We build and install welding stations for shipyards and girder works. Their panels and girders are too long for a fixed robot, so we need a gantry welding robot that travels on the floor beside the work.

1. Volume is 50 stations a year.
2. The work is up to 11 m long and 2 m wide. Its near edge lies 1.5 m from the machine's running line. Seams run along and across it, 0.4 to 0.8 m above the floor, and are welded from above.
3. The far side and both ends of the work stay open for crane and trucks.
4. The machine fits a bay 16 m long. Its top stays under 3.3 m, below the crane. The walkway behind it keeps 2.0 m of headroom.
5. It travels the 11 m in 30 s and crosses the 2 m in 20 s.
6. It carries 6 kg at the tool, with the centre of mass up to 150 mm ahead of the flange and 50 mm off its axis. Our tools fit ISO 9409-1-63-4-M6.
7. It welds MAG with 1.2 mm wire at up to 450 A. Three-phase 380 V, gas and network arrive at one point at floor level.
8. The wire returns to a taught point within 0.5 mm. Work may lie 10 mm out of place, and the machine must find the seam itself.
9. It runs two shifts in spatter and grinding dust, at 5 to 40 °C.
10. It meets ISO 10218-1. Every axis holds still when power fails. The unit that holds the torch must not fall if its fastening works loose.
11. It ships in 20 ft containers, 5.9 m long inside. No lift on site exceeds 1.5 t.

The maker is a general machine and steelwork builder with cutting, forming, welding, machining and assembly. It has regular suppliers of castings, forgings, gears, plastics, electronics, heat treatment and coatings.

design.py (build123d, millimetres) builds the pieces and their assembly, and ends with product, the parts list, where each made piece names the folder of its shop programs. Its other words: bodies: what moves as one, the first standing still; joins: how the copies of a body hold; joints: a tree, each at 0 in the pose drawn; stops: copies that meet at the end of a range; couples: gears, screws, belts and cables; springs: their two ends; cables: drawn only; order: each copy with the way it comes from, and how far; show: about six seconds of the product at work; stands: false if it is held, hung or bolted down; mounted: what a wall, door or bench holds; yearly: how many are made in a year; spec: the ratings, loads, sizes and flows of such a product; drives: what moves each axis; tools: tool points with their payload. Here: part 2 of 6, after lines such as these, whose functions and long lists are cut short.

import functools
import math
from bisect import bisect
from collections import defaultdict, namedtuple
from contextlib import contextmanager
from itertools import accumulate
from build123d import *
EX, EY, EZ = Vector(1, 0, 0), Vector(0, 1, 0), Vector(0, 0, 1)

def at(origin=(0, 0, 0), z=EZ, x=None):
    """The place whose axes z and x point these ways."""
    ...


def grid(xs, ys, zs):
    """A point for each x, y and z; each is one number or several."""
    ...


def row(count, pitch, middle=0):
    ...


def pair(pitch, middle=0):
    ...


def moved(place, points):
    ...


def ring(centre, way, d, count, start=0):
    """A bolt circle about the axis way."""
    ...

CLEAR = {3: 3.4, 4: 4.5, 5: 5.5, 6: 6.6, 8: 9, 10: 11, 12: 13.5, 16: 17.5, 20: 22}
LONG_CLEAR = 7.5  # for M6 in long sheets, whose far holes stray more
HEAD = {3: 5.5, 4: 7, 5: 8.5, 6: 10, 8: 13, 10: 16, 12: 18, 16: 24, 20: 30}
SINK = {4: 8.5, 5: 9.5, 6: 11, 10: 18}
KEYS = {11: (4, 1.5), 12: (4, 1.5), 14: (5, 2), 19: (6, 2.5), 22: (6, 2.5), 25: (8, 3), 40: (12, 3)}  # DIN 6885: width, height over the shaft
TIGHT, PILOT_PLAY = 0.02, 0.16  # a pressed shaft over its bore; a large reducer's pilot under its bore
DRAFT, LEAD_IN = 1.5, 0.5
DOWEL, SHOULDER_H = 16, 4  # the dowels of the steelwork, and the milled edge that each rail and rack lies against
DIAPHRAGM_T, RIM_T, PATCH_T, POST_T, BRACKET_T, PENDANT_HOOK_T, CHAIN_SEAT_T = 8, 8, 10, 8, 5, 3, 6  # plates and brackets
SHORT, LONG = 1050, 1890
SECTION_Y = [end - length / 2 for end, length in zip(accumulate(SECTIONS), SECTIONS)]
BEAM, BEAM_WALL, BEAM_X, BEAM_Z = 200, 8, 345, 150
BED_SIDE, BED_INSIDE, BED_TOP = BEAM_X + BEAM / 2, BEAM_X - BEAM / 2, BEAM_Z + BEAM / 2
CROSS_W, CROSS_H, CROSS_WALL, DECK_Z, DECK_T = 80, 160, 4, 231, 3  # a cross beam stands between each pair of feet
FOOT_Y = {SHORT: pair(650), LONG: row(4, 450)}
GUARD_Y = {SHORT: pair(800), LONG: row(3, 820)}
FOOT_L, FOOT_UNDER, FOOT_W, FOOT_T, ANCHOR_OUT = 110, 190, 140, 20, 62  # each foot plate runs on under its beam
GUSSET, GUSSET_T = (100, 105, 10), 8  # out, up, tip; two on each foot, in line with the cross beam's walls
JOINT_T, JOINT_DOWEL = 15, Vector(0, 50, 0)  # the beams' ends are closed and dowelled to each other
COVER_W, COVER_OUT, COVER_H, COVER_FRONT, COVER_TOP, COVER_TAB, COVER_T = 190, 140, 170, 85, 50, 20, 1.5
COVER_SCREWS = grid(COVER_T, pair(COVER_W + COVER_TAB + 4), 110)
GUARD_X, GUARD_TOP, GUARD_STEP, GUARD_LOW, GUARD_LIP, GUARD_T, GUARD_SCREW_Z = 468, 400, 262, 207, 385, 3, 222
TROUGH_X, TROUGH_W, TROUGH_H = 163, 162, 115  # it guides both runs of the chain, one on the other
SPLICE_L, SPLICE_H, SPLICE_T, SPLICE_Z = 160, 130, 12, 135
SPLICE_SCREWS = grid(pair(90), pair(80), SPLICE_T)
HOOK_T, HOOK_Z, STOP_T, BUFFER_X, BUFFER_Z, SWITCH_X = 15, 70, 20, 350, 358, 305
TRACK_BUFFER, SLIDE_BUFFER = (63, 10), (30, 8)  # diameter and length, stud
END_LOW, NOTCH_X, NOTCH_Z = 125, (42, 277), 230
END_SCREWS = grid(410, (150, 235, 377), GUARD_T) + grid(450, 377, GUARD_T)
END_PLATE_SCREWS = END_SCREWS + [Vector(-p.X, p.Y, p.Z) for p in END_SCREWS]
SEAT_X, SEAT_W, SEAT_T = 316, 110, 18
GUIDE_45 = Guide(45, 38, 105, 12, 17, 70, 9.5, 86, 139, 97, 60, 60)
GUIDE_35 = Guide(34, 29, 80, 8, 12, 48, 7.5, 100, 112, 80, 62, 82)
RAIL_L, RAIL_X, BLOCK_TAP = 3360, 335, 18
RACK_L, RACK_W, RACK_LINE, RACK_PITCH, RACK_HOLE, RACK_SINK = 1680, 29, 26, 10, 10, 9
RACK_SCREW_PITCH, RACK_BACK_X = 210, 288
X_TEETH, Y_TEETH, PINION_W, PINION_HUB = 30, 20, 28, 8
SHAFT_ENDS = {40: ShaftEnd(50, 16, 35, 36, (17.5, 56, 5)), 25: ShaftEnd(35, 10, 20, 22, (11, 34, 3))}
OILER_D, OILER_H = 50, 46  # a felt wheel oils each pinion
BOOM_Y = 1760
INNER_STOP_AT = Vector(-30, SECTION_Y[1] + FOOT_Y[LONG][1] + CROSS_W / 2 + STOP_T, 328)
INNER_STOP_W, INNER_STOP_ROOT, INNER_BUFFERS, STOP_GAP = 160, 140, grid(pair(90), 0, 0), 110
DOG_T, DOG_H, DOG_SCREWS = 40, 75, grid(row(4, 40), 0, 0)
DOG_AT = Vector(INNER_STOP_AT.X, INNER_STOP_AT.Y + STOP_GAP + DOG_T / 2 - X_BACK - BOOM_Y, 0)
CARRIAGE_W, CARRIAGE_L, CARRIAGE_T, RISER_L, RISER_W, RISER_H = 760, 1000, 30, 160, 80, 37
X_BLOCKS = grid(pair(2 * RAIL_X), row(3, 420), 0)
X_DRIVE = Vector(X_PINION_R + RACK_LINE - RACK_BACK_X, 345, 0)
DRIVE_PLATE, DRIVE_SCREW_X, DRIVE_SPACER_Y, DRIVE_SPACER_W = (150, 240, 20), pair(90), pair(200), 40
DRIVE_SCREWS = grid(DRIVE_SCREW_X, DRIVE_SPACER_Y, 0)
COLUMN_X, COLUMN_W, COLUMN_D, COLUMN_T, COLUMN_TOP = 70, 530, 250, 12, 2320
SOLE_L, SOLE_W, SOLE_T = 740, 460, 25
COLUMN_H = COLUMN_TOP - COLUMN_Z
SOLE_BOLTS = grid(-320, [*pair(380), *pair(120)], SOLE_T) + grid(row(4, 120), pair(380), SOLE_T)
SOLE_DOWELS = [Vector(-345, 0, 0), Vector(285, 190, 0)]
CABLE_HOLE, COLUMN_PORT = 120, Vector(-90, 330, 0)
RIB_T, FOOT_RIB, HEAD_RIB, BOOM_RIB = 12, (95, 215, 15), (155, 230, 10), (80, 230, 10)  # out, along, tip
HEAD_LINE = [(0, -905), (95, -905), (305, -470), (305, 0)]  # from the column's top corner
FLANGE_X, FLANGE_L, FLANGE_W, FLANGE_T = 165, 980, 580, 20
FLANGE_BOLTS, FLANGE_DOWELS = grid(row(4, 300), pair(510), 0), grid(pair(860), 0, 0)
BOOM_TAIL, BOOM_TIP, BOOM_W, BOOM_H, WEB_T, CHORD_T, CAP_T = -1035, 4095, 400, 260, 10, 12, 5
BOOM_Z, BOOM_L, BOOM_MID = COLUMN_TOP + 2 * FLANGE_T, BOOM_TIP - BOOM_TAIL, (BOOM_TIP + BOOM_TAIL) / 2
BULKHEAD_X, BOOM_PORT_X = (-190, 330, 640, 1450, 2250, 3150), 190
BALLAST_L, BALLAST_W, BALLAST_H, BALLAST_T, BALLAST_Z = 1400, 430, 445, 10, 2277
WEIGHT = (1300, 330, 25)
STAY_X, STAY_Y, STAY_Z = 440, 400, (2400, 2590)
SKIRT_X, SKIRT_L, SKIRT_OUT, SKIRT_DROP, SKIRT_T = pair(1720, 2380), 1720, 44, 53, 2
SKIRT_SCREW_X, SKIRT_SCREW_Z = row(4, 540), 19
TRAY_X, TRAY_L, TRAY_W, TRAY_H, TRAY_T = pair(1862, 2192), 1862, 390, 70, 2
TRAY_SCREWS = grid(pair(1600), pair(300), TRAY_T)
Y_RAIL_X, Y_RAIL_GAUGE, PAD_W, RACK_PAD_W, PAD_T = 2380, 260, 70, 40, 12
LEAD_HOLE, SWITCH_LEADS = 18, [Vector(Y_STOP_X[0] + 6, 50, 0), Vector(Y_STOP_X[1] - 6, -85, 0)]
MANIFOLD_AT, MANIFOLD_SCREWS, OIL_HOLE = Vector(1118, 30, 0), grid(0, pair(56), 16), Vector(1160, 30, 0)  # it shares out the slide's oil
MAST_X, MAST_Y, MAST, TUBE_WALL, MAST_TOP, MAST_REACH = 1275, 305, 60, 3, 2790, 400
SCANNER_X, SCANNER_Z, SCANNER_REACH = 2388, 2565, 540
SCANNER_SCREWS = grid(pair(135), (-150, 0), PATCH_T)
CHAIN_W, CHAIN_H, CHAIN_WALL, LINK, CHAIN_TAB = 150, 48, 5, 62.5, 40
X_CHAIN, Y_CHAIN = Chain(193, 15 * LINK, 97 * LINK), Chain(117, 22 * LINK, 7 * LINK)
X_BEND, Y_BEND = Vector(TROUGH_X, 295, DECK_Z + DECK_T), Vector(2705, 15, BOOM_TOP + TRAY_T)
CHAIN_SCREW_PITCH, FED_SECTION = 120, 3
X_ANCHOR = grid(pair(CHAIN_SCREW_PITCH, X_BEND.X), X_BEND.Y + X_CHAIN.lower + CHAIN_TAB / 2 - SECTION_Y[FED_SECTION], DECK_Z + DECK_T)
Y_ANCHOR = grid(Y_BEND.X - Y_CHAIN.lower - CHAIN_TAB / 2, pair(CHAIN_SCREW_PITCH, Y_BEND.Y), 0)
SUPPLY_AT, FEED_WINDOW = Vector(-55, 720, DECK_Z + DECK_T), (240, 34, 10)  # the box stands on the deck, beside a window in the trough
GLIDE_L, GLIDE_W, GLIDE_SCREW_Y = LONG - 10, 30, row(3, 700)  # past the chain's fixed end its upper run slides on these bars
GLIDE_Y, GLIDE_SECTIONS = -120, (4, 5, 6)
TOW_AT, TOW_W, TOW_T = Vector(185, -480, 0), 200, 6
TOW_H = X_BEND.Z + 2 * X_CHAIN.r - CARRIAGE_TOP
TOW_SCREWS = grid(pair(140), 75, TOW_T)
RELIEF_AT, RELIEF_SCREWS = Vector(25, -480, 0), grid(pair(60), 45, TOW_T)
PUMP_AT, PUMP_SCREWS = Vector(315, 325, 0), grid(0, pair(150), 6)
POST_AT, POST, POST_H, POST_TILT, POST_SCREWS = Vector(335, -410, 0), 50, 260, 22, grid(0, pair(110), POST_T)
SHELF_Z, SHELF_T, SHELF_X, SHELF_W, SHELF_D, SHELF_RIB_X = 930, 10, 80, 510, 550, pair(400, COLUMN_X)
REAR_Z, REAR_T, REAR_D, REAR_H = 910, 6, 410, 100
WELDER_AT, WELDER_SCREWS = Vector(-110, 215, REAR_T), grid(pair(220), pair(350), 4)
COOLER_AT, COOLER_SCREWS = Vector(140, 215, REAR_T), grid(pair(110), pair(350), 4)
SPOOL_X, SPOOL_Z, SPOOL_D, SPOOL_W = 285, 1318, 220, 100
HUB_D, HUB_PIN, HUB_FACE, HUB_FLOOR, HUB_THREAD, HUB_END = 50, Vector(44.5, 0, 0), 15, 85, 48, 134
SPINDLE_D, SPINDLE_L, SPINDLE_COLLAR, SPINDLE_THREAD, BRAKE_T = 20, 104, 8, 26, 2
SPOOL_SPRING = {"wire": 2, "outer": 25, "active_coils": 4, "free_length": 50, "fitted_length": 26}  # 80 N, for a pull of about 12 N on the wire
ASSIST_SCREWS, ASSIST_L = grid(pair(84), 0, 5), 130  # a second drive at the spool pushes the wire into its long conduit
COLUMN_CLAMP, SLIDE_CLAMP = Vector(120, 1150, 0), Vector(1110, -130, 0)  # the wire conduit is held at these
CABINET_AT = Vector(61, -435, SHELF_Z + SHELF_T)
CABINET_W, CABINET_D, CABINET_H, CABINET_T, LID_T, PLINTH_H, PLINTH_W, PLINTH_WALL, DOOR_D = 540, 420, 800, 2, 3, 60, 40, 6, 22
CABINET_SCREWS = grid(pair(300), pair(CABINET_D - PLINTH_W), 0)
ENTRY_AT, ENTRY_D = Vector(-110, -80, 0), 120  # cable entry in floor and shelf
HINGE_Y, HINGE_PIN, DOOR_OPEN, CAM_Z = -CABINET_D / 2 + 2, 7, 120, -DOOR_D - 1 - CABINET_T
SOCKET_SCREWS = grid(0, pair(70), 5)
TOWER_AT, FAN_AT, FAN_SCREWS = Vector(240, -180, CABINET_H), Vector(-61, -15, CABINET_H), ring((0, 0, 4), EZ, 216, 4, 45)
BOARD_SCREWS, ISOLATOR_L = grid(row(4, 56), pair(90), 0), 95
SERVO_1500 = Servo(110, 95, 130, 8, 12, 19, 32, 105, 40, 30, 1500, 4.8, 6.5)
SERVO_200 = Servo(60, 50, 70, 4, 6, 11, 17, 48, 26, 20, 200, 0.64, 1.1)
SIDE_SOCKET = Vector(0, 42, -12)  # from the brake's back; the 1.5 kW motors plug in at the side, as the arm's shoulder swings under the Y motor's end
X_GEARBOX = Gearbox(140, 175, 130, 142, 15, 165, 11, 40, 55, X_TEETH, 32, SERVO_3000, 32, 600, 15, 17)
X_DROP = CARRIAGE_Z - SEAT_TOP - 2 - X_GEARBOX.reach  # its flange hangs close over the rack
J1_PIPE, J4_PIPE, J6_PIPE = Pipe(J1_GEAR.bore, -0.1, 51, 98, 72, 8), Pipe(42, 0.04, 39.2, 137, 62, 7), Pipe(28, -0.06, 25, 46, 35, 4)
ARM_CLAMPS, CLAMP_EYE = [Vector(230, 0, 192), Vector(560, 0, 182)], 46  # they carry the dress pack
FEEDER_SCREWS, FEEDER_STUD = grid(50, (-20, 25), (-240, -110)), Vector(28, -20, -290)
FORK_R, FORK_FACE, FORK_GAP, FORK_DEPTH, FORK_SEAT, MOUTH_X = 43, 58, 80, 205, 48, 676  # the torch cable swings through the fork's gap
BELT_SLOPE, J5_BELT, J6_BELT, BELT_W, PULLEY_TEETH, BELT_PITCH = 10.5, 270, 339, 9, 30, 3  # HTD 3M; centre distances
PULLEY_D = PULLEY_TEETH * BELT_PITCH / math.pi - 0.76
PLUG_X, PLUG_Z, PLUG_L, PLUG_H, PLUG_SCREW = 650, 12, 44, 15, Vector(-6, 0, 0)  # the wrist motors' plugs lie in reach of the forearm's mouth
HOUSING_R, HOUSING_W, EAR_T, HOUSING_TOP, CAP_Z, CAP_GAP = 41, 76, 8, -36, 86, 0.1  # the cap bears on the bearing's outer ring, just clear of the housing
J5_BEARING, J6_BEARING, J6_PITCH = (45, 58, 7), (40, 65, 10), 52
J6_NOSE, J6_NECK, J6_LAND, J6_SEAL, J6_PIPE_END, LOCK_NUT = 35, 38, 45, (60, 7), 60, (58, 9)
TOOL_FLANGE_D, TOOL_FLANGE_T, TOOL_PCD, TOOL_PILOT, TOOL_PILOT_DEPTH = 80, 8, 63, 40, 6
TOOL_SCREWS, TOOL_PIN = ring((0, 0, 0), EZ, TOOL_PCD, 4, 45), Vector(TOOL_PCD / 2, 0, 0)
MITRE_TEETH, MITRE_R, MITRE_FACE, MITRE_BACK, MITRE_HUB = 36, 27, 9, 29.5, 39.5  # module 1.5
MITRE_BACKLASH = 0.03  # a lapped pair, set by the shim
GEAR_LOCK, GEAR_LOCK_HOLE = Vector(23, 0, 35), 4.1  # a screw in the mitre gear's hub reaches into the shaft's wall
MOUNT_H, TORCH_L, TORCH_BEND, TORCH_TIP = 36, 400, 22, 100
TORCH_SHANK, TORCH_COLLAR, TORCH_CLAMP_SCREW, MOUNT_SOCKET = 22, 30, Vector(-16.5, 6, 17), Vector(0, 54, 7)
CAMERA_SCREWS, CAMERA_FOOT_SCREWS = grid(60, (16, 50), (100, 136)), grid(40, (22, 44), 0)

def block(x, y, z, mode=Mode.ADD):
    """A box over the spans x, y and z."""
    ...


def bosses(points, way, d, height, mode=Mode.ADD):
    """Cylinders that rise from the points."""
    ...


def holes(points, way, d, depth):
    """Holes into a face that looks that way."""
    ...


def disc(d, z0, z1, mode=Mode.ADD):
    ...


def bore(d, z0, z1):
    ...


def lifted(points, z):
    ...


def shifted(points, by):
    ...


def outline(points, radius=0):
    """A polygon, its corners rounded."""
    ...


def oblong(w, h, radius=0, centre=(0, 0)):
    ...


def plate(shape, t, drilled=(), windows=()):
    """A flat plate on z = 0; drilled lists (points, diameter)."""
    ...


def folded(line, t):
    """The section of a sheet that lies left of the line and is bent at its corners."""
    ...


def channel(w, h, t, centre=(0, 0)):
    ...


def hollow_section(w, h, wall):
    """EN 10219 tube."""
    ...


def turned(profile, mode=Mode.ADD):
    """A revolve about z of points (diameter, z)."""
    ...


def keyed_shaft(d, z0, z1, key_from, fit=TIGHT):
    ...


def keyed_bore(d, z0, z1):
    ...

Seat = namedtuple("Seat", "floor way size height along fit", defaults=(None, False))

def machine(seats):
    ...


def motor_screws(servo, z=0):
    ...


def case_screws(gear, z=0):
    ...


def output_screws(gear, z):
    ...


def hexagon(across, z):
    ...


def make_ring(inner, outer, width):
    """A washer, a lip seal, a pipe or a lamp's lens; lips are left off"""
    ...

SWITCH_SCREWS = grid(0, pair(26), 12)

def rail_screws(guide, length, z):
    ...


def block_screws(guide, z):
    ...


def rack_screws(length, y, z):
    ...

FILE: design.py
def servo_socket(servo):
    """Where the cable for power, brake and encoder comes in along z: a keyed socket, or on the wrist's motors the gland of a flying lead."""
    back = -servo.stator - servo.brake
    if servo is SERVO_200:
        corner = EX.rotate(Axis.Z, 45)
        return at(corner * (servo.frame / 2) + EZ * (back - 8), -corner, EZ)
    if servo is SERVO_1500:
        return at(SIDE_SOCKET + EZ * back, -EY)
    return Pos(0, 0, back - servo.encoder - 6)


def make_servo_encoder(servo):
    back = -servo.stator - servo.brake
    with BuildPart() as part:
        disc(min(0.85 * servo.frame, 76), back - servo.encoder, back)
        fillet(part.faces().sort_by(Axis.Z)[0].edges(), 5)
        with Locations(servo_socket(servo)):
            disc(11 if servo is SERVO_200 else 20, 0, 6)
        bore(servo.shaft + 1, back - 8, back)
    return part.part


def make_motor_plug():
    """The keyed plug of a flying lead in its socket, on a holder; the cables leave along x."""
    with BuildPart() as part:
        bosses([(-PLUG_L / 2, 0, PLUG_H)], EX, 15, PLUG_L)
        bosses([(4, 0, PLUG_H)], EX, 18, 12)  # locking ring
        block(pair(14, -6), pair(14), (0, PLUG_H))
        holes([PLUG_SCREW], -EZ, 4, 6)
    return part.part


def gear_set_screw(d):
    """Opposite the key, on the diameter d."""
    return Vector(-d / 2, 0, 11)


def make_input_gear(servo, d):
    """A reducer's first pinion, which slides onto its motor's keyed shaft."""
    with BuildPart() as part:
        disc(d, 8, servo.reach)
        keyed_bore(servo.shaft, 8, servo.reach)
        bore(servo.shaft + 3 * TIGHT, 8, servo.reach)
        holes([gear_set_screw(d)], -EX, 4, d / 2)
    return part.part


def gearbox_screws(box, z):
    return ring((0, 0, z), EZ, box.pcd, 4, 45)


def oiler_point(box, z):
    return Vector(0, -(box.teeth * RACK_PITCH / math.pi + 6 + OILER_D) / 2, z)


def motor_seat(box):
    return Pos(0, 0, -box.length) * Rot(0, 0, -45)


def make_gearbox_case(box):
    with BuildPart() as part:
        turned([(0, -box.length), (box.d, -box.length), (box.d, 0), (box.spigot - 0.04, 0), (box.spigot - 0.04, 3.5), (box.spigot - 1, 4), (0, 4)])
        extrude(oblong(box.flange, box.flange, 10), -box.flange_t)
        extrude(Plane(motor_seat(box)) * oblong(box.servo.frame, box.servo.frame, 6), 35)
        bore(box.servo.spigot, -box.length, 4 - box.length)
        bore(box.d - 30, -box.length, -25)
        bore(box.shaft + 0.1, -25, 4)
        holes(gearbox_screws(box, 0), EZ, box.hole, box.flange_t)
        holes(moved(motor_seat(box), motor_screws(box.servo)), -EZ, box.servo.screw, 18)
    return part.part


def make_gearbox_output(box):
    end = SHAFT_ENDS[box.shaft]
    with BuildPart() as part:
        keyed_shaft(box.shaft, -26, box.reach, box.reach - PINION_W - 4)
        disc(end.shoulder, 5, box.reach - PINION_W - PINION_HUB)
        holes([EZ * box.reach], EZ, end.bolt, end.thread)
        disc(box.d - 31, box.servo.reach + 1 - box.length, -25.2)  # planet carrier
        planet = (box.d - 30 - box.sun) / 2
        bosses(ring((0, 0, 12 - box.length), EZ, box.sun + planet, 3), EZ, planet - 1.4, box.servo.reach)
    return part.part


def make_cycloid_case(gear):
    with BuildPart() as part:
        turned([(gear.out + 0.1, -8), (gear.spigot - 2, -8), (gear.spigot - PILOT_PLAY, -7), (gear.spigot - PILOT_PLAY, -5.4), (gear.spigot - 3.2, -5.4), (gear.spigot - 3.2, -2.6), (gear.spigot - PILOT_PLAY, -2.6),
                (gear.spigot - PILOT_PLAY, 0), (gear.d, 0), (gear.d, gear.flange - 1), (gear.d - 2, gear.flange), (gear.nose, gear.flange), (gear.nose, gear.nose_h), (gear.out + 0.1, gear.nose_h)])
        bore(gear.out + 10, 0, gear.flange)  # ring of pins
        with Locations(*case_screws(gear, gear.flange)):
            CounterBoreHole(CLEAR[gear.screw] / 2, HEAD[gear.screw] / 2 + 3.5, gear.screw + 1, gear.flange)
    return part.part


def make_cycloid_output(gear):
    """The carrier with its lobed discs, and the first stage: three crankshaft gears, or the centre gear of a hollow unit."""
    crank = (gear.spigot / 2 - 6 + gear.sleeve / 2) / 2
    with BuildPart() as part:
        turned([(0, -8), (gear.out - 0.04, -8), (gear.out - 0.04, gear.out_h - 1), (gear.out - 2, gear.out_h), (0, gear.out_h)])
        disc(gear.out + 9, 0.1, gear.flange - 0.1)
        if gear.offset:
            disc(2 * gear.offset - gear.sleeve - 1, -19, -8)
        else:
            bosses(ring((0, 0, -19), EZ, 2 * crank, 3), EZ, 2 * crank - gear.sleeve - 2.5, 10)
            bosses(ring((0, 0, -21), EZ, 2 * crank, 3), EZ, 18, 13)
            holes(ring((0, 0, gear.out_h), EZ, (gear.out_pcd + gear.bore) / 2 - 4, 3), EZ, 0.14 * gear.out, 8)
        bore(gear.bore, -21, gear.out_h)
        holes(output_screws(gear, gear.out_h), EZ, gear.out_screw, 2 * gear.out_screw)
    return part.part


# Hollow strain wave unit, size 40; the flange seats on z = 0
HOLLOW_OD = 175  # flange diameter
HOLLOW_FT = 14  # flange thickness
HOLLOW_PCD = 158  # flange bolt circle
HOLLOW_N = 12  # flange screws
HOLLOW_HOLE = 6.6  # flange screw holes
HOLLOW_BODY = 140  # body diameter below and above the flange, h7 below
HOLLOW_DEPTH = 40  # body below the seat
HOLLOW_OUTZ = 30  # output face above the seat
HOLLOW_L = 79  # length of the hollow shaft, which is the length over all
HOLLOW_BORE = 46  # free bore for cables
HOLLOW_SHAFT = 55  # shaft diameter at the output
HOLLOW_OUTD = 118  # output face diameter
HOLLOW_OPCD = 88  # output bolt circle
HOLLOW_ON = 12  # output threads
HOLLOW_OM = 6  # output thread
HOLLOW_IND = 64  # input end diameter, h7
HOLLOW_IPCD = 55  # input bolt circle
HOLLOW_IM = 4  # input threads, six, for a pulley or rotor
HOLLOW_CASE_SCREWS, HOLLOW_OUTPUT_SCREWS, HOLLOW_INPUT_SCREWS = [ring((0, 0, 0), EZ, d, n) for d, n in ((HOLLOW_PCD, HOLLOW_N), (HOLLOW_OPCD, HOLLOW_ON), (HOLLOW_IPCD, 6))]


def make_hollow_housing():
    up = (Align.CENTER, Align.CENTER, Align.MIN)
    with BuildPart() as case:
        with Locations((0, 0, -HOLLOW_DEPTH)):
            Cylinder(HOLLOW_BODY / 2, HOLLOW_DEPTH + HOLLOW_OUTZ - 1, align=up)
        chamfer(case.edges().filter_by(GeomType.CIRCLE), 0.8)
        Cylinder(HOLLOW_OD / 2, HOLLOW_FT, align=up)
        with Locations((0, 0, HOLLOW_FT)):
            with PolarLocations(HOLLOW_PCD / 2, HOLLOW_N):
                Hole(HOLLOW_HOLE / 2, HOLLOW_FT)
        with BuildSketch(Plane.XY.offset(0.2 * HOLLOW_DEPTH - HOLLOW_DEPTH)):  # joint of the input cover
            Circle(HOLLOW_BODY / 2 + 1)
            Circle(HOLLOW_BODY / 2 - 0.4, mode=Mode.SUBTRACT)
        extrude(amount=0.5, mode=Mode.SUBTRACT)
        with Locations((0, 0, -HOLLOW_DEPTH)):
            with PolarLocations(0.43 * HOLLOW_BODY, 6, start_angle=30):  # sunk screws of the cover
                Cylinder(0.035 * HOLLOW_BODY, 4, mode=Mode.SUBTRACT)
        with Locations((0, 0, 2)):  # the output turns in here, on its rollers
            Cylinder(HOLLOW_OUTD / 2 + 0.45, HOLLOW_OUTZ, align=up, mode=Mode.SUBTRACT)
        Hole(HOLLOW_SHAFT / 2 + 0.45)
    return case.part


def make_hollow_output():
    with BuildPart() as disc:
        with Locations((0, 0, 2.3)):
            Cylinder(HOLLOW_OUTD / 2, HOLLOW_OUTZ - 2.3, align=(Align.CENTER, Align.CENTER, Align.MIN))
        chamfer(disc.edges().filter_by(GeomType.CIRCLE), 0.5)
        with Locations((0, 0, HOLLOW_OUTZ)):
            with PolarLocations(HOLLOW_OPCD / 2, HOLLOW_ON):
                Hole(HOLLOW_OM / 2, 1.5 * HOLLOW_OM)
            Cylinder(HOLLOW_SHAFT / 2 + 2.5, 2, mode=Mode.SUBTRACT)  # seat of the shaft's seal
        Hole(HOLLOW_SHAFT / 2 + 0.45)
    return disc.part


def make_hollow_input_shaft():
    low, up = HOLLOW_OUTZ + 1 - HOLLOW_L, (Align.CENTER, Align.CENTER, Align.MIN)
    with BuildPart() as shaft:
        with Locations((0, 0, low)):
            Cylinder(HOLLOW_SHAFT / 2, HOLLOW_L, align=up)
            Cylinder(HOLLOW_IND / 2 - 0.02, -HOLLOW_DEPTH - 0.4 - low, align=up)
        with Locations((0, 0, low)):
            with PolarLocations(HOLLOW_IPCD / 2, 6):
                Cylinder(HOLLOW_IM / 2, 9, mode=Mode.SUBTRACT)
        Hole(HOLLOW_BORE / 2)
        chamfer(shaft.faces().sort_by(Axis.Z)[-1].edges(), 0.5)
    return shaft.part


# Flat strain wave unit, size 20; the flange seats on z = 0, the input looks up
FLAT_FLANGE, FLAT_OUT = 6, HOUSING_W / 2 - FORK_SEAT
FLAT_CASE_SCREWS, FLAT_OUTPUT_SCREWS = ring((0, 0, 0), EZ, 66, 8), ring((0, 0, 0), EZ, 26, 6)
FLAT_PILOT, FLAT_PIN, PINION_WEB = 14, Vector(0, 17.5, 0), 12
PULLEY_Y, PULLEY_W = FORK_FACE + 5, 12


def make_flat_case():
    with BuildPart() as part:
        turned([(44.1, -7), (57, -7), (57.96, -6.5), (57.96, 0), (72, 0), (72, FLAT_FLANGE), (56, FLAT_FLANGE), (56, 9.5), (11.1, 9.5), (11.1, 6), (44.1, 6)])
        holes(FLAT_CASE_SCREWS, -EZ, CLEAR[3], FLAT_FLANGE)
    return part.part


def make_flat_input():
    with BuildPart() as part:
        disc(38, 0.5, 5.8)
        keyed_shaft(SERVO_200.shaft, 1, PULLEY_Y + PULLEY_W - FORK_SEAT, 17)
    return part.part


def make_flat_output():
    with BuildPart() as part:
        turned([(0, FLAT_OUT - 4), (FLAT_PILOT - 1, FLAT_OUT - 4), (FLAT_PILOT - 0.02, FLAT_OUT - 3.5), (FLAT_PILOT - 0.02, FLAT_OUT), (44, FLAT_OUT), (44, 0), (0, 0)])
        holes(lifted([*FLAT_OUTPUT_SCREWS, FLAT_PIN], FLAT_OUT), -EZ, 4, 9)
    return part.part


def make_pulley():
    with BuildPart() as part:
        with BuildSketch(Plane.XY.offset(1)):
            Circle(PULLEY_D / 2)
            with PolarLocations(PULLEY_D / 2 - 0.3, PULLEY_TEETH):
                Circle(0.95, mode=Mode.SUBTRACT)
        extrude(amount=PULLEY_W - 2)
        bosses(grid(0, 0, (0, PULLEY_W - 1)), EZ, 32, 1)
        keyed_bore(SERVO_200.shaft, 0, PULLEY_W)
    return part.part


def make_belt(centres):
    """Its teeth are left off"""
    with BuildPart() as part:
        with BuildSketch(), Locations((centres / 2, 0)):
            SlotCenterToCenter(centres, PULLEY_D + 2.4)
            SlotCenterToCenter(centres, PULLEY_D, mode=Mode.SUBTRACT)
        extrude(amount=BELT_W)
    return part.part


def mitre_teeth():
    """The toothed cone of a mitre gear whose apex is the origin."""
    small, slant = 1 - MITRE_FACE / (MITRE_R * math.sqrt(2)), math.sqrt(0.5)
    flank = [(-2.4, 1.7), (0, (2 * math.pi * MITRE_R / MITRE_TEETH - MITRE_BACKLASH) / 4), (1.4, 0.55)]  # height over the pitch cone, half thickness
    heel = [Vector(MITRE_R + h * slant, w, MITRE_R - h * slant) for h, w in [*flank, *[(h, -w) for h, w in flank[::-1]]]]
    tooth = Solid.make_loft([Wire.make_polygon([p * f for p in heel]) for f in (0.995, small + 0.01)], ruled=True)
    d, z = 2 * (MITRE_R - 1.9 * slant), MITRE_R + 1.9 * slant
    turned([(0, z * small), (d * small, z * small), (d, z), (d - 2, MITRE_BACK), (0, MITRE_BACK)])
    with PolarLocations(0, MITRE_TEETH):
        add(tooth)


def make_mitre_pinion():
    """Its back is piloted, pinned and screwed to the J6 reducer's output; its hub carries the wrist's second bearing."""
    back = HOUSING_W / 2
    with BuildPart() as part:
        mitre_teeth()
        disc(J5_BEARING[0] + 3, MITRE_BACK, back - J5_BEARING[2])
        turned([(0, MITRE_BACK), (J5_BEARING[0] + 0.01, MITRE_BACK), (J5_BEARING[0] + 0.01, back - LEAD_IN), (J5_BEARING[0] - 1, back), (0, back)])
        bore(35, 15, back - PINION_WEB)
        bore(FLAT_PILOT, 15, back)
        holes(lifted(FLAT_OUTPUT_SCREWS, back), EZ, CLEAR[4], PINION_WEB)
        holes(lifted([FLAT_PIN], back), EZ, 4, 6)
    return part.part


def make_mitre_gear():
    with BuildPart() as part:
        mitre_teeth()
        disc(46, MITRE_BACK, MITRE_HUB)
        bore(J6_NOSE, 15, MITRE_HUB)
        holes([GEAR_LOCK], EX, 4, 8)
    return part.part


def make_set_screw(size, length):
    """ISO 4026."""
    with BuildPart() as part:
        turned([(0, 0), (size, 0), (size, 0.5 - length), (size - 1, -length), (0, -length)])
        extrude(hexagon(size / 2, 0), -0.4 * size, mode=Mode.SUBTRACT)
    return part.part


# ---------------------------------------------------------------- Welding gear and sensors

def make_torch_mount():
    """The collision sensor's body."""
    spigot = TOOL_PILOT - 0.02
    with BuildPart() as part:
        turned([(0, -5), (spigot - 1, -5), (spigot, -4.5), (spigot, 0), (88, 0), (92, 2), (92, 12), (86, 13), (86, 17), (92, 18), (92, MOUNT_H), (0, MOUNT_H)])
        block((0, 52), (8, 56), (MOUNT_H - 10, MOUNT_H))
        bosses([MOUNT_SOCKET], -EY, 9, 10)  # keyed socket of its contact
        bore(J6_PIPE.bore, -5, 18)
        bore(46, 18, MOUNT_H)
        with Locations(*lifted(TOOL_SCREWS, MOUNT_H)):
            CounterBoreHole(CLEAR[6] / 2, SINK[6] / 2, MOUNT_H - 12.5)
        holes([TOOL_PIN], -EZ, 6, 8)
        holes(lifted(CAMERA_FOOT_SCREWS, MOUNT_H), EZ, 5, 9)
    return part.part


def make_torch_clamp():
    """The sensor's sprung half: a slit collar, keyed for the torch."""
    with BuildPart() as part:
        disc(44, -18, TORCH_COLLAR)
        keyed_bore(TORCH_SHANK, -18, TORCH_COLLAR)
        block((-22, 0), pair(1.5), (3, TORCH_COLLAR), Mode.SUBTRACT)
        block((-22, 4), pair(44), (3, 4.5), Mode.SUBTRACT)
        bosses([TORCH_CLAMP_SCREW], EY, SINK[5], 20, Mode.SUBTRACT)
        holes([TORCH_CLAMP_SCREW], EY, CLEAR[5], TORCH_CLAMP_SCREW.Y)
        holes([TORCH_CLAMP_SCREW], EY, 5, 30)
    return part.part


TORCH_END = Pos(-80, 0, TORCH_L) * Rot(0, -TORCH_BEND, 0) * Pos(80, 0, 0)  # where the swan neck's bend ends

def make_torch():
    with BuildPart() as part:
        shank = TORCH_SHANK - 0.02
        turned([(0, -16), (shank - 1, -16), (shank, -15.5), (shank, TORCH_COLLAR), (44, TORCH_COLLAR), (44, 70), (34, 80), (34, 170), (22, 180), (22, TORCH_L), (0, TORCH_L)])
        block((0, TORCH_SHANK / 2 + KEYS[TORCH_SHANK][1]), pair(KEYS[TORCH_SHANK][0] - 0.02), (8, TORCH_COLLAR))
        revolve(part.faces().sort_by(Axis.Z)[-1], Axis((-80, 0, TORCH_L), -EY), TORCH_BEND)
        bosses([TORCH_END.position], Plane(TORCH_END).z_dir, 16, 20)
        bosses([TORCH_END.position], Plane(TORCH_END).z_dir, 8, TORCH_TIP - 32)  # contact tip
    return part.part


def make_gas_nozzle():
    with BuildPart() as part:
        turned([(16, 0), (27, 0), (27, 40), (19, TORCH_TIP - 30), (16, TORCH_TIP - 30)])
    return part.part


def make_seam_camera():
    with BuildPart() as part:
        block((60, 106), (0, 70), (84, 174))
        block((52, 102), (-46, 0), (86, 176))
        chamfer(part.edges().filter_by(Axis.Z).group_by(Axis.Y)[0] + part.edges().filter_by(Axis.Z).group_by(Axis.Y)[-1], 4)
        holes(CAMERA_SCREWS, -EX, CLEAR[4], 46)
        holes([(83, 35, 174), (78, -23, 176)], EZ, 24, 3)  # windows of lens and laser
    return part.part


def make_wire_feeder():
    """Its outlet lies on the J4 axis, z."""
    with BuildPart() as part:
        block((-28, 50), (-42, 50), (-270, -80))
        fillet(part.edges(), 6)
        bosses([(10, 50, -150)], EY, 70, 55)  # feed motor
        disc(40, -80, -55)
        disc(18, -290, -270)  # wire inlet
        bosses([FEEDER_STUD], EZ, 26, 20)  # stud for the lugs of both welding cables, under its cap
        holes(FEEDER_SCREWS, EX, 6, 12)
    return part.part


def apparatus(w, d, h, screws):
    """A case with louvres in front, on a foot plate."""
    with BuildPart() as part:
        block(pair(w), pair(d), (0, h))
        fillet(part.edges().filter_by(Axis.Y).group_by(Axis.Z)[-1], 12)
        block(pair(w), pair(2 * screws[-1].Y + 20), (0, screws[0].Z))
        with Locations(*grid(0, d / 2, row(int(h / 50), 16, h / 3))):
            Box(0.7 * w, 6, 7, mode=Mode.SUBTRACT)
        bosses(grid(pair(w / 2), d / 2, 0.75 * h), EY, 30, 8)
        holes(screws, EZ, CLEAR[6], screws[0].Z)
    return part.part


def make_welder():
    return apparatus(270, 310, 520, WELDER_SCREWS)


def make_cooler():
    return apparatus(160, 310, 160, COOLER_SCREWS)


def make_oil_pump():
    with BuildPart() as part:
        extrude(oblong(110, 174, 10), 6)
        extrude(oblong(104, 116, 14), 88)
        extrude(Plane.XY.offset(88) * oblong(120, 128, 14), 12)
        holes(PUMP_SCREWS, EZ, CLEAR[6], 6)
    return part.part


def make_oil_manifold():
    with BuildPart() as part:
        extrude(oblong(20, 70, 2), MANIFOLD_SCREWS[0].Z)
        holes(MANIFOLD_SCREWS, EZ, CLEAR[6], MANIFOLD_SCREWS[0].Z)
    return part.part


SUPPLY_SCREWS = grid(0, pair(200), 5)


def make_supply_box():
    with BuildPart() as part:
        extrude(oblong(140, 170, 8), 45)
        extrude(oblong(40, 220, 6), 5)
        bosses([(-42, -85, 24)], -EY, 27, 18)  # keyed socket for the cell's stop buttons, guards and reset
        holes(SUPPLY_SCREWS, EZ, CLEAR[6], 5)
    return part.part


def make_wire_spool():
    with BuildPart() as part:
        turned([(HUB_D + 0.5, 0), (SPOOL_D, 0), (SPOOL_D, 5), (SPOOL_D - 30, 5), (SPOOL_D - 30, SPOOL_W - 5), (SPOOL_D, SPOOL_W - 5), (SPOOL_D, SPOOL_W), (HUB_D + 0.5, SPOOL_W)])
        holes([HUB_PIN], -EZ, 10.5, 16)
        for z, way in ((0, -EZ), (SPOOL_W, EZ)):
            holes(ring((0, 0, z), EZ, 150, 6, 30), way, 44, 4)
    return part.part


def make_spool_hub():
    foot, journal = SPINDLE_COLLAR + BRAKE_T, SPINDLE_D + 0.2
    with BuildPart() as part:
        turned([(journal, foot), (110, foot), (110, HUB_FACE), (HUB_D, HUB_FACE), (HUB_D, HUB_END - 26), (HUB_THREAD, HUB_END - 25), (HUB_THREAD, HUB_END), (39, HUB_END), (39, HUB_FLOOR), (journal, HUB_FLOOR)])
        bosses([HUB_PIN + EZ * HUB_FACE], EZ, 9.5, 13)
    return part.part


def make_spool_retainer():
    """The hub's hand nut."""
    with BuildPart() as part:
        disc(80, 0, 14)
        bore(HUB_THREAD, 0, 14)
        holes(ring((0, 0, 14), EZ, 90, 8), EZ, 18, 14)
    return part.part


def make_assist_drive():
    """The wire runs through it along y."""
    with BuildPart() as part:
        extrude(oblong(64, ASSIST_L - 30, 6), 75)
        extrude(oblong(100, 40, 5), ASSIST_SCREWS[0].Z)
        disc(48, 75, 140)  # motor
        bosses([(0, -ASSIST_L / 2, CLAMP_EYE)], EY, 18, ASSIST_L)
        holes(ASSIST_SCREWS, EZ, CLEAR[6], ASSIST_SCREWS[0].Z)
    return part.part


SCANNER_BOLTS = grid(0, MAST / 2, pair(300, SCANNER_REACH / 2))


def make_scanner():
    """Hangs under its arm, which runs along z; camera, projector and camera look down."""
    with BuildPart() as part:
        block(pair(66), (-MAST / 2 - 85, -MAST / 2), (20, SCANNER_REACH + 12))
        fillet(part.edges().filter_by(Axis.Z), 5)
        with Locations(*grid(0, -MAST / 2 - 85, row(3, 200, 286))):
            Box(44, 4, 70, mode=Mode.SUBTRACT)
        holes(shifted(SCANNER_BOLTS, -EY * MAST), EY, 6, 14)
    return part.part


CLEANER_SCREWS, REAMER_SCREWS, CLAMP_SCREWS, CUTTER_SCREWS = grid(0, pair(90), 0), grid((-10, 40), 65, 90), grid((0, 55), 65, 233), grid(68, 75, (135, 175))


def make_cleaner_frame():
    with BuildPart() as part:
        block((-45, 85), pair(130), (0, 285))
        fillet(part.edges().filter_by(Axis.Y), 10)
        block((-35, 75), (-65, 40), (55, 175), Mode.SUBTRACT)
        block((-30, 85), (-65, 40), (200, 272), Mode.SUBTRACT)
        holes(CLEANER_SCREWS, -EZ, 8, 16)
        holes(REAMER_SCREWS + CLAMP_SCREWS, EY, CLEAR[6], 25)
        holes(CUTTER_SCREWS, EY, 6, 24)
    return part.part


def make_cleaner_motor():
    with BuildPart() as part:
        block((-33, 19), (-70, 40), (57, 150))
        block((19, 73), (-68, 40), (57, 156))
        bosses([(10, -35, 150)], EZ, 36, 24)
        holes(REAMER_SCREWS, EY, 6, 39)
    return part.part


def make_cleaner_clamp():
    with BuildPart() as part:
        block((-20, 125), (-55, 40), (200, 266))
        bosses([(40, -55, 200)], EZ, 44, 66, Mode.SUBTRACT)
        block((75, 125), (-55, 40), (222, 236), Mode.SUBTRACT)
        holes(CLAMP_SCREWS, EY, 6, 39)
    return part.part


def make_wire_cutter():
    """The cutter, and the tray that takes the wire's ends."""
    with BuildPart() as part:
        block((128, 225), (-60, 75), (105, 255))
        fillet(part.edges(), 4)
        block((55, 140), (65, 75), (120, 190))
        holes(CUTTER_SCREWS, EY, CLEAR[6], 10)
        bosses(grid(225, (-20, 20), 145), EX, 14, 6)
        extrude(Plane.XY.offset(-22) * oblong(170, 150, 6, (150, -5)), -42, taper=5)
        extrude(Plane.XY.offset(-22) * oblong(164, 144, 5, (150, -5)), -39, taper=5, mode=Mode.SUBTRACT)
        block((135, 140), (42, 62), (-62, 110))
    return part.part


# ---------------------------------------------------------------- Electrical parts

def module_screws(module):
    return grid(0, pair(module.h + 14), 4)


def make_module(module):
    """A drive, supply or switch on the cabinet's panel: case, two ears, vents and a row of terminals at each end."""
    with BuildPart() as part:
        extrude(oblong(module.w, module.h, 2), module.d)
        extrude(oblong(module.w - 10, module.h + 28, 3), 4)
        with Locations(*grid(0, pair(0.65 * module.h), module.d)):
            Box(0.7 * module.w, 16, 16)
        with Locations(*grid(0, pair(module.h), row(4, module.d / 7, module.d / 2))):
            Box(0.7 * module.w, 4, module.d / 14, mode=Mode.SUBTRACT)
        holes(module_screws(module), EZ, CLEAR[4], 4)
    return part.part


def panel_device(d, height, behind):
    """A head on a threaded 22 mm shank."""
    turned([(0, -behind), (22, -behind), (22, 0), (d, 0), (d, height - 2), (d - 4, height), (0, height)])


def make_door_lamp():
    with BuildPart() as part:
        panel_device(30, 14, 40)
    return part.part


def make_isolator_handle():
    with BuildPart() as part:
        panel_device(56, 8, 14)
    return part.part


def make_isolator_knob():
    with BuildPart() as part:
        disc(38, 8, 14)
        extrude(Plane.XY.offset(14) * oblong(12, 42, 4), 16)
    return part.part


def make_isolator():
    with BuildPart() as part:
        extrude(oblong(50, 50, 4), ISOLATOR_L)
        bore(22, 0, 14)
    return part.part


def make_door_lock():
    with BuildPart() as part:
        panel_device(28, 5, DOOR_D)
        bore(14, -DOOR_D, 5)
        bore(20, 1, 5)
    return part.part


def make_lock_spindle():
    with BuildPart() as part:
        turned([(0, CAM_Z), (18, CAM_Z), (18, -DOOR_D), (13.9, -DOOR_D), (13.9, 1), (19.8, 1), (19.8, 5), (0, 5)])
        block(pair(8), pair(8), (CAM_Z - 2.8, CAM_Z))
        bore(6, CAM_Z - 3, CAM_Z + 9)
        block(pair(3), pair(12), (2, 5), Mode.SUBTRACT)
    return part.part


def make_lock_cam():
    """It reaches behind the cabinet's rim; its ramps draw the door onto the gasket."""
    with BuildPart() as part:
        extrude(Plane.XY.offset(CAM_Z) * oblong(54, 26, 5, (-13, 0)), -3)
        block(pair(8), pair(8), (CAM_Z - 3, CAM_Z), Mode.SUBTRACT)
        for side in (-1, 1):
            extrude(Plane.YZ.offset(-20) * outline([(3 * side, CAM_Z), (13 * side, CAM_Z), (13 * side, CAM_Z - 2.3)]), -20, mode=Mode.SUBTRACT)
    return part.part


EARTH_LUG = Vector(16, 0, 6)


def make_earth_stud():
    with BuildPart() as part:
        disc(12, 0, 4)
        disc(6, 4, 12)
        extrude(hexagon(10, 4), 5)
        block((0, 20), pair(7), (2, EARTH_LUG.Z))
    return part.part


def make_filter_mat():
    return plate(oblong(180, 120), 8)


def make_gland():
    with BuildPart() as part:
        panel_device(27, 32, 10)
        extrude(hexagon(30, 0), 7)
        bore(14, -10, 32)
    return part.part


def make_connector():
    """Heavy-duty socket with its keyed plug and hood."""
    with BuildPart() as part:
        extrude(oblong(44, 84, 5), 5)
        extrude(oblong(40, 58, 6), 55)
        holes(SOCKET_SCREWS, EZ, CLEAR[4], 5)
    return part.part


def make_lifting_eye():
    """DIN 580, M8."""
    with BuildPart() as part:
        turned([(0, -13), (8, -13), (8, 0), (20, 0), (16, 7), (0, 7)])
        with Locations(at((0, 0, 20), EX)):
            Torus(14, 4)
    return part.part


TOWER_AXIS = at((0, 0, 40), Vector(1, 0, 0).rotate(Axis.Y, -7), EY)  # folded over
TOWER_D, TOWER_STEM, TOWER_TIER = 44, 110, 36


def make_tower_base():
    with BuildPart() as part:
        panel_device(40, 22, 12)
        bosses([(0, -16, 40)], EY, 42, 32)
        with Locations(TOWER_AXIS):
            disc(24, 0, TOWER_STEM + 3 * TOWER_TIER)
            disc(TOWER_D, 55, TOWER_STEM)
            disc(TOWER_D, TOWER_STEM + 3 * TOWER_TIER, TOWER_STEM + 3 * TOWER_TIER + 10)
    return part.part


def make_roof_fan():
    with BuildPart() as part:
        turned([(150, 0), (232, 0), (232, 4), (196, 4), (196, 75), (204, 75), (200, 100), (170, 128), (126, 140), (126, 160), (136, 160), (136, 170), (0, 170), (0, 166), (118, 166), (118, 132), (150, 110)])
        with Locations((0, 0, 151)), PolarLocations(61, 8):
            Box(14, 30, 12, mode=Mode.SUBTRACT)
        holes(FAN_SCREWS, EZ, CLEAR[4], 4)
    return part.part


def make_pendant():
    """Its face looks along z; the grip in its back hangs on the hook."""
    with BuildPart() as part:
        extrude(Plane.XY.offset(30) * oblong(180, 220, 26, (0, -55)), 45)
        fillet(part.faces().sort_by(Axis.Z)[-1].edges(), 8)
        block(pair(61), (-20, 3), (30, 66), Mode.SUBTRACT)
        block(pair(61), (3, 18), (58, 66), Mode.SUBTRACT)
        block((-65, 40), (-140, 10), (73, 75), Mode.SUBTRACT)
        with Locations(*grid(62, row(7, 20, -70), 75)):
            Box(22, 13, 3)
        bosses(grid((-52, -18), 33, 75), EZ, 16, 5)  # reset button and mode switch
        block(pair(3, -18), pair(16, 33), (80, 92))
    return part.part


def make_pendant_screen():
    with BuildPart() as part:
        block((-65, 40), (-140, 10), (73, 75))
    return part.part


def make_stop_button():
    with BuildPart() as part:
        turned([(0, 0), (20, 0), (20, 10), (32, 12), (32, 19), (24, 23), (0, 23)])
    return part.part


# ---------------------------------------------------------------- Track

def bed_beam(length):
    with BuildPart() as part:
        extrude(Plane.XZ * Pos(BEAM_X, BEAM_Z) * hollow_section(BEAM, BEAM, BEAM_WALL), length / 2, both=True)
        holes(grid(BED_SIDE, GUARD_Y[length], GUARD_SCREW_Z), EX, 6, BEAM_WALL)
        holes([(BED_SIDE, y + p.Y, p.Z) for y in FOOT_Y[length] for p in COVER_SCREWS], EX, 6, BEAM_WALL)
        holes([(BED_SIDE, math.copysign(length / 2, p.X) - p.X, SPLICE_Z + p.Y) for p in SPLICE_SCREWS], EX, 8, BEAM_WALL)
    return part.part


def make_short_beam():
    return bed_beam(SHORT)


def make_long_beam():
    return bed_beam(LONG)


def make_cross_beam():
    with BuildPart() as part:
        extrude(Plane.YZ * hollow_section(CROSS_W, CROSS_H, CROSS_WALL), BED_INSIDE, both=True)
    return part.part


def make_joint_plate():
    inside = BEAM - 2 * BEAM_WALL
    return plate(oblong(inside, inside, 12), JOINT_T, [([JOINT_DOWEL], DOWEL)])


def shouldered_bar(length, width, t, shoulder, drilled):
    """A seat along x, with a rib over the span shoulder."""
    with BuildPart() as part:
        add(plate(oblong(length, width), t, drilled))
        block(pair(length), shoulder, (t, t + SHOULDER_H))
    return part.part


SEAT_SHOULDER = (SEAT_X - RAIL_X + GUIDE_45.w / 2, SEAT_X - RACK_BACK_X)


def rail_seat(length):
    """Along x, +y toward the track's middle; both sides are tapped for a rack."""
    rail = shifted(rail_screws(GUIDE_45, length, 0), (0, SEAT_X - RAIL_X, 0))
    return shouldered_bar(length, SEAT_W, SEAT_T, SEAT_SHOULDER, [(rail, GUIDE_45.screw), (rack_screws(length, SEAT_X - RACK_BACK_X + RACK_HOLE, 0), 8)])


def make_short_rail_seat():
    return rail_seat(SHORT)


def make_long_rail_seat():
    return rail_seat(LONG)


def deck(length, drilled=(), windows=()):
    left, right = 10 - BED_INSIDE, TROUGH_X - TROUGH_W / 2 - 10
    return plate(oblong(right - left, length - 2, 0, ((left + right) / 2, 0)), DECK_T, drilled, windows)


def make_short_deck():
    return deck(SHORT)


def make_long_deck():
    """The inner stop stands through the slot of one deck; in the others it is a drain."""
    slot = oblong(INNER_STOP_W + 6, STOP_T + 6, 3, INNER_STOP_AT - EY * (SECTION_Y[1] + STOP_T / 2))
    return deck(LONG, [(shifted(SUPPLY_SCREWS, SUPPLY_AT), CLEAR[6])], [slot])


def trough(length, drilled=()):
    with BuildPart() as part:
        extrude(Plane.XZ * channel(TROUGH_W, TROUGH_H, DECK_T, (TROUGH_X, DECK_Z)), length / 2 - 1, both=True)
        for points, d in drilled:
            holes(points, EZ, d, DECK_T)
    return part.part


def make_short_trough():
    return trough(SHORT)


GLIDE_SCREWS = grid(pair(CHAIN_SCREW_PITCH, TROUGH_X), [GLIDE_Y + y for y in GLIDE_SCREW_Y], DECK_Z + DECK_T)


def make_long_trough():
    return trough(LONG, [(GLIDE_SCREWS, 5)])


def make_feed_trough():
    """It takes the chain's fixed end; the cables leave by the window in its wall."""
    with BuildPart() as part:
        add(trough(LONG, [(X_ANCHOR, CLEAR[6])]))
        extrude(Plane.YZ * oblong(*FEED_WINDOW, (SUPPLY_AT.Y, SUPPLY_AT.Z + CHAIN_H / 2 + 4)), TROUGH_X, mode=Mode.SUBTRACT)
    return part.part


def guard(length):
    foot = BED_SIDE + GUARD_T
    with BuildPart() as part:
        extrude(Plane.XZ * folded([(foot, GUARD_LOW), (foot, GUARD_STEP), (GUARD_X, GUARD_STEP), (GUARD_X, GUARD_TOP), (GUARD_LIP, GUARD_TOP)], GUARD_T), length / 2 - 0.5, both=True)
        holes(grid(foot, GUARD_Y[length], GUARD_SCREW_Z), EX, LONG_CLEAR, GUARD_T)
    return part.part


def make_short_guard():
    return guard(SHORT)


def make_long_guard():
    return guard(LONG)


def make_foot_plate():
    return plate(oblong(FOOT_L + FOOT_UNDER, FOOT_W, 0, ((FOOT_L - FOOT_UNDER) / 2, 0)), FOOT_T, [(grid(ANCHOR_OUT, 0, 0), CLEAR[20])])


def make_foot_gusset():
    return rib(*GUSSET, GUSSET_T)


def make_foot_cover():
    """One blank: the front, two cheeks with tabs, and the hood that is folded back between them."""
    w, corner = COVER_W / 2, 2 * COVER_T
    plan = [(COVER_T, -w - COVER_TAB), (COVER_T, -w), (COVER_OUT, -w), (COVER_OUT, w), (COVER_T, w), (COVER_T, w + COVER_TAB)]
    cheek = [(0, 3), (COVER_OUT, 3), (COVER_OUT, COVER_FRONT - 4), (COVER_OUT - 5, COVER_FRONT - 4), (COVER_OUT - 5, COVER_FRONT + 4), (COVER_TOP, COVER_H), (0, COVER_H)]
    with BuildPart() as part:
        extrude(folded(plan, COVER_T), COVER_H)
        extrude(Plane.XZ * outline(cheek), COVER_W, both=True, mode=Mode.INTERSECT)
        extrude(Plane.XZ * folded([(COVER_OUT, 40), (COVER_OUT, COVER_FRONT), (COVER_TOP, COVER_H), (1, COVER_H)], COVER_T), w - corner, both=True)
        holes(COVER_SCREWS, EX, 7.5, COVER_T)
    return part.part


def make_lifting_hook():
    return plate(outline([(0, 0), (14, 0), (14, 85), (36, 85), (36, 60), (52, 60), (52, 105), (30, 125), (0, 125)]), HOOK_T)


def make_splice_plate():
    return plate(oblong(SPLICE_L, SPLICE_H, 4), SPLICE_T, [(SPLICE_SCREWS, CLEAR[8])])


def make_track_stop():
    """Caps a bed beam and carries the end plate, and at the far end buffer and limit switch."""
    low, step = BED_TOP - BEAM, NOTCH_X[1] + 5
    shape = outline([(BED_INSIDE, low), (BED_SIDE, low), (BED_SIDE, GUARD_STEP), (GUARD_X, GUARD_STEP), (GUARD_X, GUARD_TOP), (step, GUARD_TOP), (step, BED_TOP), (BED_INSIDE, BED_TOP)])
    return plate(shape, STOP_T, [(grid(BUFFER_X, BUFFER_Z, 0), TRACK_BUFFER[1]), (shifted(SWITCH_SCREWS, (SWITCH_X, BUFFER_Z, 0)), 4), (END_SCREWS, 6)])


def make_inner_stop():
    """Drawn about its limit switch, which stands between the two buffers."""
    low, top = DECK_Z - INNER_STOP_ROOT - INNER_STOP_AT.Z, TRACK_BUFFER[0] / 2
    return plate(oblong(INNER_STOP_W, top - low, 4, (0, (top + low) / 2)), STOP_T, [(INNER_BUFFERS, TRACK_BUFFER[1]), (SWITCH_SCREWS, 4)])


def end_plate(windows):
    half = [(BED_SIDE + GUARD_T, END_LOW), (BED_SIDE + GUARD_T, GUARD_STEP), (GUARD_X, GUARD_STEP), (GUARD_X, GUARD_TOP)]
    return plate(outline([*half, *[(-x, z) for x, z in half[::-1]]], 2), GUARD_T, [(END_PLATE_SCREWS, CLEAR[6])], windows)


def make_near_end_plate():
    """Its notch clears the cable chain's bend when the carriage overruns into the buffers."""
    return end_plate([oblong(NOTCH_X[1] - NOTCH_X[0], 400, 5, (sum(NOTCH_X) / 2, NOTCH_Z + 200))])


def make_far_end_plate():
    return end_plate([])


# ---------------------------------------------------------------- Carriage

CARRIAGE_BOLTS = [b + p for b in X_BLOCKS for p in block_screws(GUIDE_45, CARRIAGE_T)]


def make_carriage_plate():
    """Faced on both sides; the X drive lifts out through its window."""
    tapped = [(shifted(SOLE_BOLTS, (COLUMN_X, 0, 0)), 20), (shifted(TOW_SCREWS, TOW_AT) + shifted(POST_SCREWS, POST_AT) + shifted(RELIEF_SCREWS, RELIEF_AT), 8), (shifted(PUMP_SCREWS, PUMP_AT), 6),
              (shifted(DOG_SCREWS, DOG_AT), 10)]
    window = oblong(X_GEARBOX.flange + 6, X_GEARBOX.flange + 6, 12, X_DRIVE)
    with BuildPart() as part:
        add(plate(oblong(CARRIAGE_W, CARRIAGE_L, 10), CARRIAGE_T, [*tapped, (CARRIAGE_BOLTS, CLEAR[10]), (shifted(SOLE_DOWELS, (COLUMN_X, 0, 0)), DOWEL)], [window]))
        holes(CARRIAGE_BOLTS, EZ, SINK[10], 11)
        holes(shifted(DRIVE_SCREWS, X_DRIVE), -EZ, 12.5, CARRIAGE_T)  # wide, to set the pinion's mesh
    return part.part


def make_riser():
    return plate(oblong(RISER_L, RISER_W), RISER_H, [(block_screws(GUIDE_45, 0), CLEAR[10])])


def make_stop_dog():
    return plate(oblong(INNER_STOP_W, DOG_T), DOG_H, [(DOG_SCREWS, CLEAR[10])])


X_GEARBOX_SEAT = Seat((0, 0, DRIVE_PLATE[2] + 1), -EZ, X_GEARBOX.spigot, DRIVE_PLATE[2] + 1, fit=True)


def make_drive_plate():
    with BuildPart() as part:
        add(plate(oblong(*DRIVE_PLATE[:2], 10), DRIVE_PLATE[2], [(gearbox_screws(X_GEARBOX, 0) + DRIVE_SCREWS, 10), ([oiler_point(X_GEARBOX, 0)], 8)]))
        machine([X_GEARBOX_SEAT])
    return part.part


def make_drive_spacer():
    return plate(oblong(DRIVE_PLATE[0], DRIVE_SPACER_W), X_DROP, [(grid(DRIVE_SCREW_X, 0, 0), CLEAR[10])])


TOW_CHAIN_SCREWS = grid(pair(CHAIN_SCREW_PITCH, X_BEND.X - TOW_AT.X), X_BEND.Y + X_CHAIN.upper + CHAIN_TAB / 2 - BOOM_Y - TOW_AT.Y, TOW_H)


def make_tow_bracket():
    with BuildPart() as part:
        extrude(Plane.YZ * folded([(-70, TOW_H - TOW_T), (45, TOW_H - TOW_T), (0, 0), (95, 0)], TOW_T), TOW_W / 2, both=True)
        holes(TOW_SCREWS, EZ, CLEAR[8], TOW_T)
        holes(TOW_CHAIN_SCREWS, EZ, 6, TOW_T)
    return part.part


def make_cable_bracket():
    with BuildPart() as part:
        extrude(Plane.YZ * folded([(0, 155), (0, 0), (65, 0)], TOW_T), 55, both=True)
        extrude(Plane.XZ * outline([(-55, 0), (55, 0), (55, 30), (32, 155), (-32, 155), (-55, 30)]), 80, both=True, mode=Mode.INTERSECT)
        with BuildSketch(Plane.XZ), Locations((0, 90)):
            SlotOverall(96, 40, rotation=90)
        extrude(amount=-TOW_T, mode=Mode.SUBTRACT)
        holes(RELIEF_SCREWS, EZ, CLEAR[8], TOW_T)
    return part.part


POST_TOP = Pos(0, 0, POST_H) * Rot(0, POST_TILT, 0)


def make_cleaner_post():
    with BuildPart() as part:
        extrude(hollow_section(POST, POST, TUBE_WALL), POST_H + POST)
        split(bisect_by=Plane(POST_TOP), keep=Keep.BOTTOM)
    return part.part


def make_post_foot():
    return plate(oblong(70, 140, 5), POST_T, [(POST_SCREWS, CLEAR[8]), (grid(0, 0, 0), 14)])


def make_post_head():
    return plate(oblong(76, 120, 5), POST_T, [(CLEANER_SCREWS, CLEAR[8])])


# ---------------------------------------------------------------- Column

def make_column_sole():
    """Its underside is faced after welding."""
    return plate(oblong(SOLE_L, SOLE_W, 12), SOLE_T, [(SOLE_BOLTS, CLEAR[20]), (SOLE_DOWELS, DOWEL)])


def make_column_face():
    return plate(oblong(COLUMN_W, COLUMN_H, 0, (0, COLUMN_H / 2)), COLUMN_T, [([COLUMN_PORT], CABLE_HOLE), (shifted(ASSIST_SCREWS, COLUMN_CLAMP), 6)])


def make_column_side():
    return plate(oblong(COLUMN_D - 2 * COLUMN_T, COLUMN_H, 0, (0, COLUMN_H / 2)), COLUMN_T)


def make_column_diaphragm():
    return plate(oblong(COLUMN_W - 2 * COLUMN_T, COLUMN_D - 2 * COLUMN_T, 15), DIAPHRAGM_T, [(grid(0, 0, 0), CABLE_HOLE)])


def rib(out, along, tip, t=RIB_T):
    return plate(outline([(0, 0), (out, 0), (out, tip), (tip, along), (0, along)]), t)


def make_foot_rib():
    return rib(*FOOT_RIB)


def make_head_rib():
    return rib(*HEAD_RIB)


def make_boom_rib():
    return rib(*BOOM_RIB)


def make_shelf_rib():
    return rib(SHELF_D - 10, 230, 25)


def make_rear_rib():
    return plate(outline([(0, 0), (300, 0), (300, 85), (20, 170), (0, 170)]), RIB_T)


def make_head_cheek():
    return plate(outline([*HEAD_LINE, (0, 0)]), COLUMN_T)


def make_head_rim():
    with BuildPart() as part:
        extrude(folded(HEAD_LINE, RIM_T), COLUMN_D / 2 - COLUMN_T, both=True)
    return part.part

def make_head_flange():
    """Its top is faced after welding; the boom's flange lies on it upside down."""
    return plate(oblong(FLANGE_L, FLANGE_W, 12), FLANGE_T, [(FLANGE_BOLTS, CLEAR[20]), (FLANGE_DOWELS, DOWEL), (grid(COLUMN_X - FLANGE_X, 0, 0), CABLE_HOLE)])


def make_cabinet_shelf():
    return plate(oblong(SHELF_W, SHELF_D, 0, (SHELF_X, -COLUMN_D / 2 - SHELF_D / 2)), SHELF_T, [(shifted(CABINET_SCREWS, CABINET_AT), 7.5), ([CABINET_AT + ENTRY_AT], ENTRY_D)])


def make_rear_shelf():
    with BuildPart() as part:
        extrude(Plane.XZ * channel(COLUMN_W, REAR_H, REAR_T), -REAR_D)
        holes(lifted(shifted(WELDER_SCREWS, WELDER_AT) + shifted(COOLER_SCREWS, COOLER_AT), REAR_T), EZ, 6, REAR_T)
        holes(grid(COLUMN_W / 2, pair(80, 237), pair(34, 52)), EX, CLEAR[8], COLUMN_W)
    return part.part


SPINDLE_PROFILE = [(8, HUB_END), (10, HUB_END - 1), (10, SPINDLE_L), (SPINDLE_D - 2, SPINDLE_L), (SPINDLE_D, SPINDLE_L - 1), (SPINDLE_D, SPINDLE_COLLAR), (HUB_D, SPINDLE_COLLAR)]


def make_spool_spindle():
    with BuildPart() as part:
        turned([(0, 0), (0, HUB_END), *SPINDLE_PROFILE, (HUB_D, 0)])
    return part.part


def make_spool_spring():
    return make_ring(SPOOL_SPRING["outer"] - 2 * SPOOL_SPRING["wire"], SPOOL_SPRING["outer"], SPOOL_SPRING["fitted_length"])


# ---------------------------------------------------------------- Boom

def make_boom_web():
    """Both webs are tapped for skirt and scanner."""
    scanner = shifted(SCANNER_SCREWS, (SCANNER_X, SCANNER_Z - BOOM_Z, 0))
    return plate(oblong(BOOM_L, BOOM_H, 0, (BOOM_MID, BOOM_H / 2)), WEB_T, [(grid([middle + x for middle in SKIRT_X for x in SKIRT_SCREW_X], SKIRT_SCREW_Z, 0), 6), (scanner, 10), (grid(SCANNER_X, BOOM_H / 2, 0), LEAD_HOLE)])


def chord(drilled):
    return plate(oblong(BOOM_L, BOOM_W - 2 * WEB_T, 0, (BOOM_MID, 0)), CHORD_T, drilled)


def make_boom_floor():
    return chord([(grid(COLUMN_X, 0, 0), CABLE_HOLE), (SWITCH_LEADS, LEAD_HOLE)])


def make_boom_roof():
    return chord([(grid(BOOM_PORT_X, 0, 0), CABLE_HOLE), ([p + EX * x for x in TRAY_X for p in TRAY_SCREWS] + Y_ANCHOR, 6)])


def make_boom_diaphragm():
    return plate(oblong(BOOM_W - 2 * WEB_T, BOOM_H - 2 * CHORD_T, 15), DIAPHRAGM_T, [(grid(0, 0, 0), CABLE_HOLE)])


def make_boom_cap():
    return plate(oblong(BOOM_W, BOOM_H, 3), CAP_T)


def make_ballast_end():
    return plate(oblong(BALLAST_W, BALLAST_H), BALLAST_T, [(grid(25 - BALLAST_W / 2, -120, 0), 14)])  # vent


def make_ballast_side():
    return plate(oblong(BALLAST_L - 2 * BALLAST_T, BALLAST_H), BALLAST_T)


def make_ballast_lid():
    return plate(oblong(BALLAST_L - 2 * BALLAST_T, BALLAST_W - 2 * BALLAST_T), BALLAST_T)


def make_ballast_weight():
    return plate(oblong(*WEIGHT[:2], 10), WEIGHT[2])


def make_tail_stay():
    return plate(outline([(0, 0), (STAY_X, 0), (STAY_X, 15), (15, STAY_Y), (0, STAY_Y)]), RIB_T, windows=[outline([(60, 60), (STAY_X - 130, 60), (60, STAY_Y - 115)], 15)])


RAIL_PAD_SHOULDER, RACK_PAD_SHOULDER = (-PAD_W / 2, -GUIDE_35.w / 2), (-RACK_PAD_W / 2, -RACK_HOLE)


def make_rail_pad():
    return shouldered_bar(RACK_L, PAD_W, PAD_T, RAIL_PAD_SHOULDER, [(rail_screws(GUIDE_35, RACK_L, 0), GUIDE_35.screw)])
